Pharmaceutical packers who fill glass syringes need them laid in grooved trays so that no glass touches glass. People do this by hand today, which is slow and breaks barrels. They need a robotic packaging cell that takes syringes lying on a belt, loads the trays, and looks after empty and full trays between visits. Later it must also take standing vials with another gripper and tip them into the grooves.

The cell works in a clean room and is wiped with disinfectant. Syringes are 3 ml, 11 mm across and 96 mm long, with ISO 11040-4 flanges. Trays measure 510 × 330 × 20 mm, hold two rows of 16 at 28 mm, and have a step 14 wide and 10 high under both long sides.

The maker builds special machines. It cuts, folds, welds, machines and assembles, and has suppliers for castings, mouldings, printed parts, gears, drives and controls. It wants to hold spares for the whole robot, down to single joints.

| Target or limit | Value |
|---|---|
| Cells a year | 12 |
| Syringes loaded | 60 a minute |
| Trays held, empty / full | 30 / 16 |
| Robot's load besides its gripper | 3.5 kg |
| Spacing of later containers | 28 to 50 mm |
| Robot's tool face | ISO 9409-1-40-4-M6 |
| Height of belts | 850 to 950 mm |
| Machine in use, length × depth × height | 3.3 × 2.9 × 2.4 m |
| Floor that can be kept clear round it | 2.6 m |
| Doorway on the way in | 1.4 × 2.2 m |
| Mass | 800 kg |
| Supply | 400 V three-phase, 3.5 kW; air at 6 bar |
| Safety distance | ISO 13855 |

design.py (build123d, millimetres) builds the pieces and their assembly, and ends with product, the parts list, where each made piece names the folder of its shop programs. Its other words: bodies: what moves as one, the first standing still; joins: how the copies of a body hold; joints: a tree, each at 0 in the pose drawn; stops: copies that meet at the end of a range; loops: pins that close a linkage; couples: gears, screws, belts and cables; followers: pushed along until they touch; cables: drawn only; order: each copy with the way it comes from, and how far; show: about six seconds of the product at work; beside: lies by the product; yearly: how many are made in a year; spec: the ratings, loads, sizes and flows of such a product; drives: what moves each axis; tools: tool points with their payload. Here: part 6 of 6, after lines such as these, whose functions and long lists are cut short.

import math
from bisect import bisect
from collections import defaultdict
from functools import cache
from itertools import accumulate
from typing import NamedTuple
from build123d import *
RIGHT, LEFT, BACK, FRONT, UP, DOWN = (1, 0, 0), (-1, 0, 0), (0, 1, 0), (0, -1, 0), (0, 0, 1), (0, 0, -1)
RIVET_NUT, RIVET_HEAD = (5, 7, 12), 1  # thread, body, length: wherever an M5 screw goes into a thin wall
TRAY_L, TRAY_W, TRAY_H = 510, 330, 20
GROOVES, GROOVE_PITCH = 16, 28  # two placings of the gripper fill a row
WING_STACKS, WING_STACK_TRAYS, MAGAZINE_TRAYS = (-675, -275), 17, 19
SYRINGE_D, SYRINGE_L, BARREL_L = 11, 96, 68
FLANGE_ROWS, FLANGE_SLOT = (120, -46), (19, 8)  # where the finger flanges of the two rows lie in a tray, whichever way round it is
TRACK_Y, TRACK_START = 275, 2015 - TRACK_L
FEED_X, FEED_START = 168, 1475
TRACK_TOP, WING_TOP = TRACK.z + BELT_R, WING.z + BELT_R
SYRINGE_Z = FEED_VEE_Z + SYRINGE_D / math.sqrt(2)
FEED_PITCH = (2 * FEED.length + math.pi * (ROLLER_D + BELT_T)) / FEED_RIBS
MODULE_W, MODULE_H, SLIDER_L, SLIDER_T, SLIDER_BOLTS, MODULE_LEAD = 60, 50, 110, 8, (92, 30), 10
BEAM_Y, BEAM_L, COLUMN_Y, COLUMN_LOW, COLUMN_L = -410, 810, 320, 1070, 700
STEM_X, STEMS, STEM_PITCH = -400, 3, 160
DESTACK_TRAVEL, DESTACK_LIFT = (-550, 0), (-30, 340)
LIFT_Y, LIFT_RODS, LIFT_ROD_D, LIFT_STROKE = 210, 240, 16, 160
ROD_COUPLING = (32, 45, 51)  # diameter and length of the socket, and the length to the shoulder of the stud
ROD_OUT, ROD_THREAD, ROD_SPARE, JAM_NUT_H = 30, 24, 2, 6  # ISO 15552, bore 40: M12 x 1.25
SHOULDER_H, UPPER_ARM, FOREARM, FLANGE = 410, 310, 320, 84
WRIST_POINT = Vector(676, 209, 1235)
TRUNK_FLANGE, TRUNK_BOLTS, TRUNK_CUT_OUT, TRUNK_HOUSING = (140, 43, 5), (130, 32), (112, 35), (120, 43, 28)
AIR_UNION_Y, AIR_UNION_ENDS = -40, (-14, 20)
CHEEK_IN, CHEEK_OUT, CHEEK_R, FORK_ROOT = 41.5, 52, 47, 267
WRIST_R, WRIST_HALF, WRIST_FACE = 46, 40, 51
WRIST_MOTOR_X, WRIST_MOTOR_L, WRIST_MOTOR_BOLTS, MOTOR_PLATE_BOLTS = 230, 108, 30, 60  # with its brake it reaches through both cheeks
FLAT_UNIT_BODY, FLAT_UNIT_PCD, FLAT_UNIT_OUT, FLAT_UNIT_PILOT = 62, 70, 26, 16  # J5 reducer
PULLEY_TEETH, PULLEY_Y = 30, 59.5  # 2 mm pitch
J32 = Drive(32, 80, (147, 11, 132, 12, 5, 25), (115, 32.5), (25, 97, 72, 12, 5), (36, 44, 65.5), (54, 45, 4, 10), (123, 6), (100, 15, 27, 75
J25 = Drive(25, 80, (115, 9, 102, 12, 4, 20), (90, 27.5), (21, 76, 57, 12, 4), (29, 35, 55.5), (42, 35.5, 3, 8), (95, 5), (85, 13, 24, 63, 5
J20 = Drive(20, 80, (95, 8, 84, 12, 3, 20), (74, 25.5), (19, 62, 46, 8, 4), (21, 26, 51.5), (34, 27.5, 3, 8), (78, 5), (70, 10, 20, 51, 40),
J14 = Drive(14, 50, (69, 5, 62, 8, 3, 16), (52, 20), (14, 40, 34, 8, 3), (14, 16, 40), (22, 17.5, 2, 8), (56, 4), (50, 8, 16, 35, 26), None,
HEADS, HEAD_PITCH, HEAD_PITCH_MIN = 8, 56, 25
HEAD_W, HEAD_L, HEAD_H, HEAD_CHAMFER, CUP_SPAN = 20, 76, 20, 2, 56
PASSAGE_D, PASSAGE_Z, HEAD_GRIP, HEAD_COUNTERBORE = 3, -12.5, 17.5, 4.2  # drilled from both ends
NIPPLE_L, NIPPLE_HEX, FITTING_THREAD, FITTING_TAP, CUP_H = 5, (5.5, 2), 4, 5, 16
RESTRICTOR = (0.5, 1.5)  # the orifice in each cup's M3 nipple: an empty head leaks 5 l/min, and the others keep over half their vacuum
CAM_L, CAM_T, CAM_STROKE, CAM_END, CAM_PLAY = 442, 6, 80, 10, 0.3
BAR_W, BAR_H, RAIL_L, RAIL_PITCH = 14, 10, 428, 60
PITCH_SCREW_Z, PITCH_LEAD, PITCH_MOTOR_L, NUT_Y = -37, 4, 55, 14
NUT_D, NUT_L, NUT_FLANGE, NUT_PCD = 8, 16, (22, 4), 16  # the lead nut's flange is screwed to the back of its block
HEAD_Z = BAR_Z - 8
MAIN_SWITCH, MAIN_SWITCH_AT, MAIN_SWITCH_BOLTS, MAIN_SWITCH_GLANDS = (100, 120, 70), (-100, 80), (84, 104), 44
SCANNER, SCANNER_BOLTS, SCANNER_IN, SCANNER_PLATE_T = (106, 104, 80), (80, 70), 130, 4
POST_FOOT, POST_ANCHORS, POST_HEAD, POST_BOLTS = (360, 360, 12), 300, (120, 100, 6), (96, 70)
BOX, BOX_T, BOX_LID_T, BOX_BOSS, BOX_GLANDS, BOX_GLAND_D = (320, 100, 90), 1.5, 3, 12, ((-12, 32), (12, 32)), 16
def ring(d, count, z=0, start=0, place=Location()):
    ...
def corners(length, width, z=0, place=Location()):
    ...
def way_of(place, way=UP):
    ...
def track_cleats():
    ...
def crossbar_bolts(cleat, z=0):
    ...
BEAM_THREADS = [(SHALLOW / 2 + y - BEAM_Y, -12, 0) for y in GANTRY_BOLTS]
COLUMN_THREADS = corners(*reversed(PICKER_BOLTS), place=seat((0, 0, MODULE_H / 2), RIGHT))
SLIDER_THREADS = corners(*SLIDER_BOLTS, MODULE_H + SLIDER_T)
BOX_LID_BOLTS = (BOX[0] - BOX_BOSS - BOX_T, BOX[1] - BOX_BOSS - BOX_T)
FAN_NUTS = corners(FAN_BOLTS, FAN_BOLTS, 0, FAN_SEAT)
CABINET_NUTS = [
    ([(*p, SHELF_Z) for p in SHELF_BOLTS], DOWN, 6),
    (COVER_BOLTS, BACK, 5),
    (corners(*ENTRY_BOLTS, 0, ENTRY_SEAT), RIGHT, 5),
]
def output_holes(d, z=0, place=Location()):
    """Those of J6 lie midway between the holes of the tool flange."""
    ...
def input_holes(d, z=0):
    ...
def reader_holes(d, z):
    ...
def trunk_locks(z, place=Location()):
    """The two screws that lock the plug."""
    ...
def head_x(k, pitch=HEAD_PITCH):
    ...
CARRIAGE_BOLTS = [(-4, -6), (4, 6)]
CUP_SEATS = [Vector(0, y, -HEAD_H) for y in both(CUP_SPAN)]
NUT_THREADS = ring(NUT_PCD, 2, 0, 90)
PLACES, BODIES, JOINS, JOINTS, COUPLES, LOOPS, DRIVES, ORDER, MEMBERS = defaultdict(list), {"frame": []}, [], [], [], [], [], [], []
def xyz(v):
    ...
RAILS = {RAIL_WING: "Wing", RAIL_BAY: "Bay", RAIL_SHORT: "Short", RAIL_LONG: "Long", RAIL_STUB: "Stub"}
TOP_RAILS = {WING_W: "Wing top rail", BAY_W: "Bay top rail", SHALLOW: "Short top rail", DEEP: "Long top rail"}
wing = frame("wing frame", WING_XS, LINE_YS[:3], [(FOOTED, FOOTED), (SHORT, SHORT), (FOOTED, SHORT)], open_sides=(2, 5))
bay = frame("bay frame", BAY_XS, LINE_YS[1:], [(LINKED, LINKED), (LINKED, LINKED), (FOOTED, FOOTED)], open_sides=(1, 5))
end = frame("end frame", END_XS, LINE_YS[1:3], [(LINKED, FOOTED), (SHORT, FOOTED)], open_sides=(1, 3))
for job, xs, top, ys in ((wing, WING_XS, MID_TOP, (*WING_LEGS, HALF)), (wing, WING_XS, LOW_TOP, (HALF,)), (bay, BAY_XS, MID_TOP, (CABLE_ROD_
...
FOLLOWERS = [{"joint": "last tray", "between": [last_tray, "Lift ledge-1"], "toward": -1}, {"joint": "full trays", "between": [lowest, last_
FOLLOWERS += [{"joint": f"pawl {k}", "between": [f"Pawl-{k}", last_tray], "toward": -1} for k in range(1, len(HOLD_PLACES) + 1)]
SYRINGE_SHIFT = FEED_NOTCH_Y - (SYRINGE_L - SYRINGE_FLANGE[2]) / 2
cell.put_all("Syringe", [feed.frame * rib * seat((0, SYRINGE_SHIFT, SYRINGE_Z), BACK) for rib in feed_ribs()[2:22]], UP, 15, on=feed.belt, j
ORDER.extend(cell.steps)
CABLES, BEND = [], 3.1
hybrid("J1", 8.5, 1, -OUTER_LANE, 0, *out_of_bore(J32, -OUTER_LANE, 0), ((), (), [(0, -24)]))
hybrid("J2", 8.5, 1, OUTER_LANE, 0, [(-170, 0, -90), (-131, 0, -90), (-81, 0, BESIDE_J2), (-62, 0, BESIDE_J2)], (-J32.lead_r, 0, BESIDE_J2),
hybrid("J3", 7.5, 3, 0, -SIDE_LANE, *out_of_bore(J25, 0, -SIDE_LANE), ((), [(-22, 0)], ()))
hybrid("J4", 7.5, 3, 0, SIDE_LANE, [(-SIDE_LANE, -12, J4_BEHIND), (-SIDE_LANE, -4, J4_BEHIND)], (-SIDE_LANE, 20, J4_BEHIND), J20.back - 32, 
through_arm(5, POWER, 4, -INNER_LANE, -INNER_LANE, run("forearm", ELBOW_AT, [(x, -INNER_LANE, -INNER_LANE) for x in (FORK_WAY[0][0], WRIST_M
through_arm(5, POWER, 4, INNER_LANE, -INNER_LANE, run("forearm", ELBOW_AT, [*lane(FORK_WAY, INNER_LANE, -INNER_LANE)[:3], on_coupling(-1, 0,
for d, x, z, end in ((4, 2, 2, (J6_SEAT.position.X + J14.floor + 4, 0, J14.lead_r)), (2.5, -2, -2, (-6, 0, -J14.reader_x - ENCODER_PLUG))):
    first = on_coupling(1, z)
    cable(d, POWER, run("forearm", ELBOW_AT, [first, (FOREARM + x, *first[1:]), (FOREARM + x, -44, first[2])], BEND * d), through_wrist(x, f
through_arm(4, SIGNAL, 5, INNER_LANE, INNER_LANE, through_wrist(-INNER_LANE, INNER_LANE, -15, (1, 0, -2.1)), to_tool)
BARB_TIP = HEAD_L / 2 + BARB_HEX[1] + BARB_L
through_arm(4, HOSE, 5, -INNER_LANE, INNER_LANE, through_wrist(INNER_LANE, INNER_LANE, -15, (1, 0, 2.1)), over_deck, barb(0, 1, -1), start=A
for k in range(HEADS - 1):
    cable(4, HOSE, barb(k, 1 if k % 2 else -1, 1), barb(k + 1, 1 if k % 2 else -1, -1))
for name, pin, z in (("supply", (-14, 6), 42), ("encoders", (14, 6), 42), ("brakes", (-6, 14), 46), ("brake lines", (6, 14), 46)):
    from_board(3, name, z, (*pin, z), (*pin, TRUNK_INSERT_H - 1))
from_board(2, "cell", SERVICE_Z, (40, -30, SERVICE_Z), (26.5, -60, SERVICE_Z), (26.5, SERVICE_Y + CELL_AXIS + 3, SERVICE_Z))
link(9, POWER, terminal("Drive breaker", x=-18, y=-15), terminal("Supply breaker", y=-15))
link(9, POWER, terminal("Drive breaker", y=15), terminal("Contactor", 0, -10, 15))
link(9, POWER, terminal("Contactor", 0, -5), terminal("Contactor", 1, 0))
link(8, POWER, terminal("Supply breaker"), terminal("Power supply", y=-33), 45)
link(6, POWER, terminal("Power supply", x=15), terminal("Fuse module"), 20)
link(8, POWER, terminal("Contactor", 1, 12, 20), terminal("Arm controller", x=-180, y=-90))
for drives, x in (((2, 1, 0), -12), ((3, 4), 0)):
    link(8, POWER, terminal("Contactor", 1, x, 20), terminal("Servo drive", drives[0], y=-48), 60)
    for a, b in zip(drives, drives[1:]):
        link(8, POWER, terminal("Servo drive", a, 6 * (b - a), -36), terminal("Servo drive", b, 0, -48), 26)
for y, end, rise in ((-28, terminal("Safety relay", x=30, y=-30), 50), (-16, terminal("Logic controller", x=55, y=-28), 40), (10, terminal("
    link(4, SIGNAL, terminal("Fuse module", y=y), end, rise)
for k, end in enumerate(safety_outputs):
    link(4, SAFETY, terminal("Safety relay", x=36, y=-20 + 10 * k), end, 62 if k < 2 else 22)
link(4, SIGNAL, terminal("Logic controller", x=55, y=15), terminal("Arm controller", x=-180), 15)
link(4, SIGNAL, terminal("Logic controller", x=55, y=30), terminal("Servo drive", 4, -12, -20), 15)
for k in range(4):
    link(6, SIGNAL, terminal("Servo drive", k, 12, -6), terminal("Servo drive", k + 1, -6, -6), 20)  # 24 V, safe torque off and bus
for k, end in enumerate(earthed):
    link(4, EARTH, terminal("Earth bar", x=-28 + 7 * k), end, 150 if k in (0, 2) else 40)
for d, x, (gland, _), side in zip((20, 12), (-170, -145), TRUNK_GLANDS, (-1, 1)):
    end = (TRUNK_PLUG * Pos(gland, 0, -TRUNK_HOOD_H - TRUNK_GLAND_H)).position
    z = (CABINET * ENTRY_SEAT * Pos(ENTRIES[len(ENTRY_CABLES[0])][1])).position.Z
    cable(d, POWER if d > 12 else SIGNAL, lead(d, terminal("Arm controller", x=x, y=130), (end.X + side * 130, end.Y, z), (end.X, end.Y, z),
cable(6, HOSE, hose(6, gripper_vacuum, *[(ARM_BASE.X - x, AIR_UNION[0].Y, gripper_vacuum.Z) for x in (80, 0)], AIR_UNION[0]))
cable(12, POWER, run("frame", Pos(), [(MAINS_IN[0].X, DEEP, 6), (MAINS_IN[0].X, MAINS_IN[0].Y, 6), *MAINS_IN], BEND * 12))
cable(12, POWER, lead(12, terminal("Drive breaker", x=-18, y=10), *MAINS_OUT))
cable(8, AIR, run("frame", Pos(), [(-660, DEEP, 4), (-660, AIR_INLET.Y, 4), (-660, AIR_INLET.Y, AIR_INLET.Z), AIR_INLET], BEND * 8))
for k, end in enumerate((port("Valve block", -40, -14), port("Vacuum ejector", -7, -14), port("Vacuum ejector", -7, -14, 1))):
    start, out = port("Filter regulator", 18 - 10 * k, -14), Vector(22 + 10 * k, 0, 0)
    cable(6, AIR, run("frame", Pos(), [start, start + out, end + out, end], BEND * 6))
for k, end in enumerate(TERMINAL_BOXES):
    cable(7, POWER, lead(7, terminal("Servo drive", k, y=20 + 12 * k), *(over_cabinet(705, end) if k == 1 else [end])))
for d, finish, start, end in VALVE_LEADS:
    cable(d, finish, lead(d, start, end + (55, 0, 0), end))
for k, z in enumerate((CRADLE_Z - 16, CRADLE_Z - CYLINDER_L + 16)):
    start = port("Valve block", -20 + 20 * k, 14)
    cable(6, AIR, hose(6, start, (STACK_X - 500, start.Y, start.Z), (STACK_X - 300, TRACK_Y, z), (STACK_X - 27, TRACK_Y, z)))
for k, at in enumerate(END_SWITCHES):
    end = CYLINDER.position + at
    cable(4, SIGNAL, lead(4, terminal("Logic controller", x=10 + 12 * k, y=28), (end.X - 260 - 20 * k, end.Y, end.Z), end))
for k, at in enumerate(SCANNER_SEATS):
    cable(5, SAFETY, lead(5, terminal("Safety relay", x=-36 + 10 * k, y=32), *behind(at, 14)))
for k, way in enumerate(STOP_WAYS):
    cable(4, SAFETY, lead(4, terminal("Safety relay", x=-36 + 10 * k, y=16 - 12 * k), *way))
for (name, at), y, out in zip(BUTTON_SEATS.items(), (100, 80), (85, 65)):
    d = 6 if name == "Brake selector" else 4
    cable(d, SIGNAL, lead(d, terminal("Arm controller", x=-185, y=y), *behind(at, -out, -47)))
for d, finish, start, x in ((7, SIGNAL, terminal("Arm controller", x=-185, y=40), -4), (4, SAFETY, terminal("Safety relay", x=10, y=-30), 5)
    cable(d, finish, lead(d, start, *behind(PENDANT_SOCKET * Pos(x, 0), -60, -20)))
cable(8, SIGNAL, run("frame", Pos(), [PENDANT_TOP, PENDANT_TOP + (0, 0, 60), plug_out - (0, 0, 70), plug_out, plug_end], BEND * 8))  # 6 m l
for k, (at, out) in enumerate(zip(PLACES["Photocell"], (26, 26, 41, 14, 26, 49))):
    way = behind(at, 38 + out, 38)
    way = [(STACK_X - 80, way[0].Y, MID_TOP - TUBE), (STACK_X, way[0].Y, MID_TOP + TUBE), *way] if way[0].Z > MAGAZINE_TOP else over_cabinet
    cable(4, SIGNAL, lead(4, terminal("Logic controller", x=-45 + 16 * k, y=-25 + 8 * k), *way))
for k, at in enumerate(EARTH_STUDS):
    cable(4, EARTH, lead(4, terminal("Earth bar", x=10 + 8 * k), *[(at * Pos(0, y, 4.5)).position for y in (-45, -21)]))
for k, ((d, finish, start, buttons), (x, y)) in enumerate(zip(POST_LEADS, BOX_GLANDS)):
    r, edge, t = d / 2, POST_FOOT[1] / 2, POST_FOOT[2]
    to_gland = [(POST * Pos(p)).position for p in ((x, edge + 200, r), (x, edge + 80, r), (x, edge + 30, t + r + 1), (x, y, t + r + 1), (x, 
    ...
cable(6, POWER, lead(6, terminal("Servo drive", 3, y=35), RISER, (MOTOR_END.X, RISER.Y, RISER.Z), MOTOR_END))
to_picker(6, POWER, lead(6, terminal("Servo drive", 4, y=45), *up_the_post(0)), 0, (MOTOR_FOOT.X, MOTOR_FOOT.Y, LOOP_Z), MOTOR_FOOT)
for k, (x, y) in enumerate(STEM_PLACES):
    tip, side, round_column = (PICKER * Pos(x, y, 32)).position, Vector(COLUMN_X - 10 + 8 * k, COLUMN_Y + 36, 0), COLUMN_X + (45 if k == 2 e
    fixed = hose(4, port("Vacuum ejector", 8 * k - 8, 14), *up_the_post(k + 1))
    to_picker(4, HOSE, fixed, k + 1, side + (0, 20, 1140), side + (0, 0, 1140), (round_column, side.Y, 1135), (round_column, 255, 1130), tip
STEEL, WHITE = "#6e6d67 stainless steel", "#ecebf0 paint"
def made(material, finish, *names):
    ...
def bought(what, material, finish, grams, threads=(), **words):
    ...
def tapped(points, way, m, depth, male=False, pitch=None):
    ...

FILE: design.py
def cartridge_pieces(d, torque, grams):
    """torque: of motor and brake. grams: reducer's three parts, stator, rotor, bearing ring, brake."""
    n, (bore, outer, width) = d.size, d.bearing or (0, 0, 0)
    unit, motor = f"strain wave reducer, hollow unit {n}, {d.ratio} to 1", f"frameless torque motor {d.motor[0]} x {d.motor[1]}, 48 V, {torque[0]} N m"
    pieces = {
        f"Reducer {n}": bought(unit, "alloy steel", "grey steel", grams[0]),
        f"Reducer output {n}": bought(unit, "bearing steel", "bright steel", grams[1], tapped(output_holes(d), DOWN, d.output[4], 1.5 * d.output[4] + 1)),
        f"Wave generator {n}": bought(unit, "alloy steel", "bright steel", grams[2], tapped(input_holes(d), UP, d.hub[2], -d.case[1] - 0.1 - d.input_end)),
        f"Stator {n}": bought(motor, "laminated silicon steel", "copper", grams[3]),
        f"Rotor {n}": bought(motor, "steel ring with neodymium magnets", "nickel", grams[4]),
        f"Encoder ring {n}": bought(f"two-track code ring for an absolute off-axis encoder, bore {d.ring_seat}", "steel with elastoferrite tracks", "black", round(d.ring_seat / 3)),
        f"Encoder head {n}": bought(f"absolute encoder head for a code ring of bore {d.ring_seat}, 5 V 0.13 A, with battery-backed turn counter", "FR4", "green", 3),
        f"Lip seal {n}": bought(f"lip seal {d.flange[0]} x {d.seal_d}", "rubber FKM", "dark grey rubber", round(d.seal_d / 16)),
        **made("aluminium 6061-T6", "aluminium", f"Motor can {n}"),
        **made("steel C45", "steel", f"Rotor shaft {n}"),
        **made("acetal (POM)", "white plastic", f"Cable tube {n}"),
    }
    if d.brake:
        bearing, brake = f"thin section bearing {bore} x {outer} x {width}", f"spring-applied brake {torque[1]} N m, 24 V, hollow, {d.brake[0]} x {d.brake[1]}"
        pieces |= {f"Motor bearing {race} {n}": bought(bearing, "bearing steel", "ground steel", grams[5]) for race in ("outer", "inner")}
        pieces[f"Brake {n}"] = bought(brake, "steel", "blackened steel", grams[6], tapped(reader_holes(d, d.back), UP, 2, 5.5))
        pieces[f"Brake disc {n}"] = bought(brake, "steel", "steel", grams[6] // 8)
    return pieces


GEARMOTOR = "bevel gear motor 230 V 0.12 kW, 25 to 1, 15 N m, with encoder and 20 mm shaft"
BEAM_UNIT, COLUMN_UNIT = (f"ball screw module 60 x 50, lead {MODULE_LEAD}, {length} long, with servo motor 230 V 200 W{more}" for length, more in ((BEAM_L, ""), (COLUMN_L, " and brake")))
FLAT_UNIT, WRIST_SERVO = "strain wave reducer, flat unit 17, 80 to 1", "servo motor 48 V 100 W with absolute encoder and brake"
STEPPER, AIR_CYLINDER = f"NEMA 11 stepper 24 V 1 A with absolute multi-turn encoder, lead screw 5 x {PITCH_LEAD} and flanged nut", f"ISO 15552 air cylinder 40 x {LIFT_STROKE} with two end switches 24 V"
FLOATING_UNIT = "self-aligning rod coupling M12 x 1.25, floating 2 mm and 4 degrees"
TRUNK_MODULES = "size 24B, keyed, with modules for 12 x 40 A, 8 x 16 A and 34 x 10 A, and earth"
ENCLOSURE, BUTTON_THREAD = "stainless enclosure 900 x 440 x 480, IP54, with earth stud", tapped([(0, 0, -3)], DOWN, 22, 17, True, 1.5)
FOOT_THREAD, FEMALE_SLIDER = tapped([(0, 0, 31)], UP, 16, 99, True), tapped(SLIDER_THREADS, DOWN, 5, SLIDER_T - 0.1)
# Screws are A4-80, set with threadlocker; those that pass through polycarbonate, which it cracks, go in dry over a washer or bush
STANDARDS = {"Cap screw": "ISO4762", "Button screw": "ISO7380", "Nut": "ISO4032", "Lock nut": "ISO10511", "Washer": "ISO7089", "Dowel": "ISO2338"}

PIECES = {
    **made("stainless steel 304", STEEL, "Post", "Link post", "Short post", "Arm leg", "Crush tube", *(f"{kind} rail" for kind in RAILS.values()), *TOP_RAILS.values()),
    **made("stainless steel 304", STEEL, "Wing panel", "Bay panel", "Short panel", "Long panel", "Foot plate", "Arm plate", "Track leg", "Wing leg", "Cable rod"),
    **made("stainless steel 304", STEEL, "Stop bracket", "Knob lug", "Rod lug", "Pane lug", "Pane post", "Disc bracket", "Sensor bracket", "Control shelf"),
    **made("stainless steel 304", STEEL, "Leg shim", "Operator plate", "Scanner plate", "Sensor lug", "Arm riser", "Post foot", "Control post", "Post head", "Left guide tie", "Right guide tie"),
    **made("stainless steel 304", STEEL, *(f"{label} {part}" for label in ("Track", "Wing", "Feed") for part in ("side", "drive side", "bed", "roller"))),
    **made("stainless steel 304", STEEL, "Gantry arm", "Gantry bearer", "Magazine", "Magazine end", "Hood", "Magazine stand", "Pawl shelf", "Back pawl shelf", "Cradle", "Yoke"),
    **made("stainless steel 304", "stainless steel", "Stub axle", "Crossbar", "Stack guide", "Pawl", "Lift rod", "Lift ledge", "Connector plate", "Motor plate", "Motor bracket", "Trunnion", "Deck bush"),
    **made("aluminium 6061-T6", "aluminium", "Roller end", "Drive end", "Take up block", "Jack block", "Saddle", "Pawl block", "Bush block", "Tool flange", "Gripper hub", "Nut block", "Rail bar", "Drop guide"),
    **made("PC", "clear", "Guard pane", "Screen disc", "Picker plate", "Gripper deck", "Pitch cam"),
    **made("aluminium A356", WHITE, "Base", "Shoulder", "Upper arm", "Elbow", "Forearm fork"),
    **made("aluminium 6061-T6", WHITE, "Forearm sleeve", "Wrist body", "Service cover"),
    **made("PA12", WHITE, "Shoulder cover", "Hub cap", "Elbow cap", "Side cover"),
    **made("silicone", "grey rubber", "Shoulder gasket", "Hub gasket", "Elbow gasket", "Side gasket", "Service gasket", "Connector gasket"),
    **made("aluminium 6061-T6", "#2f4140 aluminium", "Suction head"),
    **made("acetal (POM)", "white plastic", "Cam way"),
    **made("FR4", "green", "Base board"),
    **cartridge_pieces(J32, (2.4, 3), (3060, 900, 400, 505, 177, 48, 560)),
    **cartridge_pieces(J25, (1.4, 1.5), (1428, 420, 200, 340, 120, 26, 300)),
    **cartridge_pieces(J20, (0.75, 0.8), (938, 276, 120, 192, 72, 16, 210)),
    **cartridge_pieces(J14, (0.25, 0), (400, 110, 25, 82, 31)),

    **{name: {"bought": f"{standard} {name.split()[-1]}", "finish": "stainless steel"} for name in PLACES for kind, standard in STANDARDS.items() if name.rsplit(" ", 1)[0] == kind and name != "Nut block"},
    "Roller bearing outer": {"bought": "BEARING 6004"},
    "Roller bearing inner": {"bought": "BEARING 6004"},
    "Cam roller": bought("cam roller 4 x 9 x 4 on balls, sealed", "bearing steel", "ground steel", 1),
    "Levelling foot": bought("hygienic levelling foot M16, pad 80", "stainless steel", "stainless steel", 520, FOOT_THREAD),
    "Twin foot": bought("hygienic levelling foot M16, swivel pad 80 with a flat", "stainless steel", "stainless steel", 470, FOOT_THREAD),
    # A worn belt is cut off, and the new one is welded endless in place
    "Track belt": bought("endless conveyor belt 5400 x 360 x 3 with two K10 guide strips and welded cleats at 540", "TPU", "#5f93c4 plastic", 8600, [t for cleat in track_cleats() for t in tapped(crossbar_bolts(cleat), way_of(cleat, DOWN), 4, 10)]),
    "Wing belt": bought("endless conveyor belt 2000 x 520 x 3 with two K10 guide strips and pairs of welded cleats at 400", "TPU", "#5f93c4 plastic", 8000),
    "Feed belt": bought("endless conveyor belt 135 x 3 with two K10 guide strips and welded V-ribs", "TPU", "#4f9a55 plastic", 2500),
    "Gearmotor": bought(GEARMOTOR, "aluminium", WHITE, 4600),
    "Gearmotor shaft": bought(GEARMOTOR, "steel", "bright steel", 190),
    "Key": bought("parallel key DIN 6885 6 x 6 x 20", "steel", "steel", 6),
    "Photocell": bought("photoelectric sensor M12, 24 V, PNP", "stainless steel", "stainless steel", 30, tapped([(0, 0, 0)], DOWN, 12, 7, True, 1)),
    "Tray": bought(f"syringe tray 510 x 330 with two rows of {GROOVES} grooves and four stacking studs", "PP", "#ebe8a8 plastic", 520),  # the cell's own carriers: they work the stacker's pawls
    "Syringe": bought("glass syringe 3 ml", "glass", "#d9dfd8 plastic", 6, prop=True),
    "Beam module": bought(BEAM_UNIT, "aluminium", "aluminium", 4300, tapped(BEAM_THREADS, UP, 6, 11)),
    "Beam screw": bought(BEAM_UNIT, "steel", "bright steel", 1200),
    "Beam slider": bought(BEAM_UNIT, "aluminium", "aluminium", 450, FEMALE_SLIDER),
    "Column module": bought(COLUMN_UNIT, "aluminium", "#cfcdc0 aluminium", 4400, tapped(COLUMN_THREADS, RIGHT, 6, 14)),
    "Column screw": bought(COLUMN_UNIT, "steel", "bright steel", 1050),
    "Column slider": bought(COLUMN_UNIT, "aluminium", "aluminium", 450, FEMALE_SLIDER),
    "Suction stem": bought("sprung suction stem M10 with push-in fitting 4 and bellows cup 20", "stainless steel", "dark grey steel", 60, tapped([(0, 0, 0)], UP, 10, 22, True)),
    "Star knob": bought("star knob 63 with stud M12 x 20", "PA6-GF30", "black plastic", 85, tapped([(0, 0, 0)], DOWN, 12, 20, True)),
    "Guide bush": bought("dry-running plain bush 16 x 28 x 70, aluminium shell with polymer liner", "aluminium", "aluminium", 70),
    "Air cylinder": bought(AIR_CYLINDER, "aluminium", "aluminium", 1050, tapped(corners(38, 38), DOWN, 6, 16)),
    "Piston rod": bought(AIR_CYLINDER, "stainless steel", "chrome", 480, tapped([(0, 0, ROD_OUT)], UP, 12, ROD_THREAD, True, 1.25)),
    "Jam nut": {"bought": "ISO4035 M12x1.25", "finish": "stainless steel"},
    "Coupling socket": bought(FLOATING_UNIT, "stainless steel", "stainless steel", 150, tapped([(0, 0, 0)], UP, 12, ROD_THREAD - 4, False, 1.25)),
    "Coupling stud": bought(FLOATING_UNIT, "stainless steel", "stainless steel", 75, tapped([(0, 0, ROD_COUPLING[2])], UP, 12, ROD_THREAD, True, 1.25)),
    "Rod nut": bought("all-metal lock nut M12 x 1.25", "stainless steel", "stainless steel", 16, tapped([(0, 0, 0)], UP, 12, 10.8, False, 1.25)),
    "Arm controller": bought("robot controller 230 V 2 kW with 24 V logic input, safe stop 1, safely limited speed, pendant port, six 48 V servo drives and one stepper drive", "steel", "light grey paint", 21000),
    "Servo drive": bought("servo drive 230 V 400 W with safe stop 1, safely limited speed and brake output", "PC-ABS", "dark grey plastic", 950),
    "Filter regulator": bought("filter regulator G1/4, 6 bar, with lockable shut-off valve, gauge, bowl and drain, on a rear-ported base", "aluminium", "aluminium", 520),
    "Valve block": bought("valve block 24 V with monitored dump valve, throttled 5/3 valve with two regulators and piloted check valve, rear ports", "aluminium", "aluminium", 750),
    "Vacuum ejector": bought("compact vacuum ejector 24 V, 45 l/min, with normally open suction valve, throttled blow-off valve, non-return valve, filter and vacuum switch, rear ports", "aluminium", "dark grey plastic", 280),
    "Earth bar": bought("earth terminal bar, 8 ways", "brass", "brass", 90),
    "Earth stud": bought("weld stud M6 x 10 with flange", "stainless steel", "stainless steel", 4, tapped([(0, 0, 2)], UP, 6, 10, True)),
    "Ring terminal": bought("crimp ring terminal M6", "copper", "tin", 2),
    "Rivet nut": bought("knurled blind rivet nut M5, flat head", "stainless steel", "stainless steel", 2, tapped([(0, 0, RIVET_HEAD)], DOWN, 5, RIVET_NUT[2] + RIVET_HEAD)),
    "Cabinet": bought(ENCLOSURE, "stainless steel", STEEL, 20500, [t for points, way, m in CABINET_NUTS for t in tapped(points, way, m, 12)]),
    "Cabinet lid": bought("lid 900 x 440 for that enclosure, with gasket, outlet filter and cut-out for the fan", "stainless steel", STEEL, 6200, tapped(FAN_NUTS, BACK, 5, 12)),
    "Filter fan": bought("filter fan 24 V 5 W, 80 m3/h, IP54, with snap-off grille and plug-in lead", "ABS", "light grey plastic", 480),
    "Entry plate": bought("cable entry plate 340 x 150 with gripping membranes, IP65", "PA6", "grey plastic", 340),
    "Main switch": bought("enclosed main switch 400 V 25 A, IP65, lockable, with two cable glands", "PC", "yellow plastic", 450, tapped(corners(*MAIN_SWITCH_BOLTS), UP, 5, 11)),
    "Drive breaker": bought("three-pole circuit breaker 400 V, C 10 A", "PA6", "grey plastic", 350),
    "Supply breaker": bought("circuit breaker 230 V, C 6 A", "PA6", "grey plastic", 120),
    "Fuse module": bought("electronic fuse module 24 V, five ways of 4 A", "PA6", "grey plastic", 150),
    "Scanner": bought("safety laser scanner 24 V, 275 degrees, field 5 m", "aluminium", "yellow paint", 1150, tapped(corners(*SCANNER_BOLTS), DOWN, 5, 10)),
    "Start button": bought("push button 22 mm, green", "PA6", "green plastic", 20, BUTTON_THREAD),
    "Reset button": bought("push button 22 mm, blue", "PA6", "blue plastic", 20, BUTTON_THREAD),
    "Cycle stop button": bought("push button 22 mm, black", "PA6", "black plastic", 20, BUTTON_THREAD),
    "Mode switch": bought("key selector switch 22 mm, automatic and manual, key free in both", "PA6", "black plastic", 60, BUTTON_THREAD),
    "Button box": bought("stainless push-button box 320 x 100 x 90, IP65, with two cable glands", "stainless steel", STEEL, 1350, tapped(corners(*BOX_LID_BOLTS, BOX[2]), DOWN, 4, 12) + tapped(corners(*POST_BOLTS), UP, 5, 12)),
    "Button box lid": bought("lid for that box, with gasket and five 22 mm holes", "stainless steel", STEEL, 720),
    "Teach pendant": bought("teach pendant 24 V with touch screen, three-position enabling switch, emergency stop and 6 m cable", "PC-ABS", "dark grey plastic", 1100),
    "Pendant holder": bought("wall holder for that pendant", "stainless steel", STEEL, 1000),
    "Pendant socket": bought("keyed panel socket M22, 24 V, 17 poles, with the pendant's plug", "brass", "nickel", 110, BUTTON_THREAD),
    "Socket nut": bought("lock nut M22 x 1.5", "brass", "nickel", 10, tapped([(0, 0, 0)], UP, 22, 5, False, 1.5)),
    "Release button": bought("push button 22 mm, black", "PA6", "black plastic", 20, BUTTON_THREAD),
    "Brake selector": bought("selector switch 22 mm, six positions", "PA6", "black plastic", 25, BUTTON_THREAD),
    "Contact block": bought("contact block 24 V with ring nut M22", "PA6", "black plastic", 35, tapped([(0, 0, -3)], DOWN, 22, 17, False, 1.5)),
    "Reject pan": bought("gastronorm pan GN 2/8, 65 deep", "stainless steel", "stainless steel", 540),
    "Contactor": bought("contactor 400 V 16 A, coil 24 V", "PA6", "grey plastic", 420),
    "Power supply": bought("power supply 230 V to 24 V 10 A", "aluminium", "aluminium", 850),
    "Safety relay": bought("programmable safety relay 24 V, twelve two-channel inputs, monitored reset, direct and delayed outputs", "PA6", "yellow plastic", 480),
    "Logic controller": bought("PLC 24 V with 16 inputs and 16 outputs", "PC-ABS", "dark grey plastic", 520),
    "Stop button": bought("emergency stop button 22 mm, 40 mm head, twist release", "PA6", "red plastic", 45, BUTTON_THREAD),
    "Stop contacts": bought("contact block 2 NC 24 V with ring nut M22", "PA6", "black plastic", 35, tapped([(0, 0, -3)], DOWN, 22, 17, False, 1.5)),
    "Flat reducer": bought(FLAT_UNIT, "alloy steel", "grey steel", 290),
    "Flat reducer output": bought(FLAT_UNIT, "bearing steel", "bright steel", 110, tapped(ring(FLAT_UNIT_OUT, 8, WRIST_HALF, 22.5), UP, 3, 6)),
    "Flat reducer input": bought(FLAT_UNIT, "alloy steel", "bright steel", 14),
    "Wrist motor": bought(WRIST_SERVO, "aluminium", "black paint", 680, tapped(ring(WRIST_MOTOR_BOLTS, 4, CHEEK_OUT, 45), DOWN, 3, 7)),
    "Wrist motor shaft": bought(WRIST_SERVO, "steel", "bright steel", 33),
    "Wrist bearing outer": bought("thin section bearing 40 x 52 x 7, sealed", "bearing steel", "ground steel", 18),
    "Wrist bearing inner": bought("thin section bearing 40 x 52 x 7, sealed", "bearing steel", "ground steel", 15),
    "Pulley": bought(f"timing pulley 2 mm pitch, {PULLEY_TEETH} teeth, D-bore 8 with set screw", "aluminium", "aluminium", 6),
    "Timing belt": bought("timing belt 2 mm pitch, 240 x 6", "rubber", "black rubber", 2),
    "Joint socket": bought("keyed three-pole socket, 48 V 30 A", "PA6", "black plastic", 5),
    "Wrist coupling": bought("keyed hybrid plug and socket, 48 V 10 A", "PA6", "black plastic", 6),
    "Cell holder": bought("clip holder for one AA cell, with leads", "ABS", "black plastic", 6),
    "Backup cell": bought("primary cell AA 3.6 V, size 14505", "steel", "light grey plastic", 18),
    "Trunk socket": bought(f"modular bulkhead socket {TRUNK_MODULES}, screw locking", "aluminium", "grey paint", 380, tapped(trunk_locks(-TRUNK_HOUSING[2]), UP, 5, 12)),
    "Trunk plug": bought(f"modular plug {TRUNK_MODULES}, top-entry hood with two cable glands", "aluminium", "grey paint", 520),
    "Air union": bought("push-in bulkhead union M12 x 1, hose 6 to hose 4", "brass", "nickel", 24, tapped([(0, 0, 0)], UP, 12, AIR_UNION_ENDS[1], True, 1)),
    "Union nut": bought("lock nut M12 x 1", "brass", "nickel", 2, tapped([(0, 0, 0)], UP, 12, 4, False, 1)),
    "Thick washer": bought("thick washer DIN 7349 6.4 x 17 x 3", "stainless steel", "stainless steel", 4.6),
    "Bed spacer": bought("spacer sleeve 5.3 x 10 x 15", "stainless steel", "stainless steel", 6.7),
    "Panel shim": bought("shim washer 5.3 x 15 x 2", "stainless steel", "stainless steel", 2.4),
    "Spacer M2": bought("spacer sleeve 2.2 x 4 x 7", "brass", "brass", 0.5),
    "Spacer M3": bought("spacer sleeve 3.2 x 6 x 7", "brass", "brass", 1.2),
    "Pitch motor": bought(STEPPER, "steel", "black paint", 170, tapped(corners(23, 23), DOWN, 2.5, 4)),
    "Pitch screw": bought(STEPPER, "stainless steel", "bright steel", 22),
    "Pitch nut": bought(STEPPER, "bronze", "brass", 15, tapped(NUT_THREADS, DOWN, 3, NUT_FLANGE[1])),
    "Guide rail": bought(f"miniature profile rail 7, {RAIL_L} long", "bearing steel", "ground steel", 94),
    "Carriage": bought("carriage for miniature profile rail 7", "bearing steel", "ground steel", 10, tapped([(*p, -8) for p in CARRIAGE_BOLTS], UP, 2, 3.5)),
    "Hose barb": bought("barb fitting M5 for hose 4 x 2.5, with sealing ring", "brass", "nickel", 1.8, tapped([(0, 0, 0)], DOWN, 5, FITTING_THREAD, True)),
    "Orifice nipple": bought(f"cup nipple M3 with calibrated orifice {RESTRICTOR[0]} and sealing ring", "brass", "nickel", 0.9, tapped([(0, 0, 0)], DOWN, 3, FITTING_THREAD, True)),
    "Suction cup": bought("bellows suction cup 5", "silicone", "#c9d2cf rubber", 0.4),
    "Hose cap": bought("hose cap 3", "silicone", "black rubber", 0.2),
}


def at_work(wrist, row=0, **others):
    return {name: round(angle - now, 2) for name, angle, now in zip(AXES, arm_pose(wrist, row), POSE)} | {name.replace("_", " "): value for name, value in others.items()}


# The cups take the middle of the barrels: eight of them in front of the disc, and then the front row of a tray.
# That is the farthest of its four placings, 583 from the shoulder of the 630 that the arm reaches
CUP_DROP = FLANGE - HEAD_Z + HEAD_H + NIPPLE_HEX[1] + CUP_H
APPROACH_Z = TRACK_TOP + TRAY_H + 46 + CUP_DROP
PICK_POINT = Vector(FEED_X + SYRINGE_SHIFT + (SYRINGE_L - BARREL_L) / 2, FEED_START - 19 * FEED_PITCH, APPROACH_Z)
PLACE_POINT = Vector(TRAY_SEATS[2].position.X - GROOVE_PITCH / 2, TRACK_Y + FLANGE_ROWS[1] + 1 - BARREL_L / 2, APPROACH_Z)
PICK_DIP, PLACE_DIP = (Vector(0, 0, APPROACH_Z - CUP_DROP - TRACK_TOP - top) for top in (SYRINGE_Z + SYRINGE_D / 2, TRAY_H + 6))
CLOSED = round(CAM_STROKE * (HEAD_PITCH - FEED_PITCH) / (HEAD_PITCH - HEAD_PITCH_MIN), 1)
LAST_HEAD = GRIP_AT.position + (head_x(HEADS - 1), 0, HEAD_Z)
# Vacuum of 0.6 bar, from a cup through the last head to its barb. The hoses lead on to its ejector
SUCTION = {"of": "air", "bar": 0.6, "in": xyz(LAST_HEAD + CUP_SEATS[1] - (0, 0, NIPPLE_HEX[1] + CUP_H - 1)), "out": xyz(LAST_HEAD + (0, 1 - BARB_TIP, PASSAGE_Z)), "bore": RESTRICTOR[0]}
HALF_WAY = at_work((430, 540, 1380), -45) | {"J4": 25}

product = {
    "name": "Robotic tray-loading cell",
    "yearly": 12,
    "pieces": PIECES,
    "bodies": BODIES,
    "joins": JOINS,
    "joints": JOINTS,
    "stops": STOPS_MET,
    "loops": LOOPS,
    "couples": COUPLES,
    "followers": FOLLOWERS,
    "drives": DRIVES,
    "tools": [{"on": "Gripper hub-1", "at": xyz(WRIST_POINT - (0, 0, CUP_DROP)), "payload_kg": 3.5}, {"on": "Picker plate-1", "at": xyz((STEM_X, TRACK_Y, COLUMN_LOW - 134)), "payload_kg": 2}],
    "cables": CABLES,
    "beside": [post_foot],
    "order": ORDER,
    "show": [
        {"move": HALF_WAY | {"destacker lift": DESTACK_LIFT[1], "gripper pitch": CLOSED / 2, "feed belt": 160}, "seconds": 0.8},
        {"move": at_work(PICK_POINT, -90, gripper_pitch=CLOSED, feed_belt=333, destacker_travel=DESTACK_TRAVEL[0]), "seconds": 1.1},
        {"move": at_work(PICK_POINT - PICK_DIP, -90, destacker_lift=WING_TOP + WING_STACK_TRAYS * TRAY_H - COLUMN_LOW + 134), "seconds": 0.4},
        {"move": at_work(PICK_POINT, -90, destacker_lift=DESTACK_LIFT[1]), "seconds": 0.4},
        {"move": HALF_WAY | {"gripper pitch": CLOSED / 2}, "seconds": 1.1},
        {"move": at_work(PLACE_POINT, gripper_pitch=0, destacker_travel=0, track_belt=330, wing_belt=120), "seconds": 1.1},
        {"move": at_work(PLACE_POINT - PLACE_DIP, stacker_lift=LIFT_STROKE / 3), "seconds": 0.4},
        {"move": at_work(WRIST_POINT, destacker_lift=0, stacker_lift=LIFT_STROKE), "seconds": 0.9},
    ],
    "spec": {"grams": 700000, "volts": 400, "watts": 3500, "mates": [["Tool flange-1", "PCD 40"]], "flows": [SUCTION]},
}
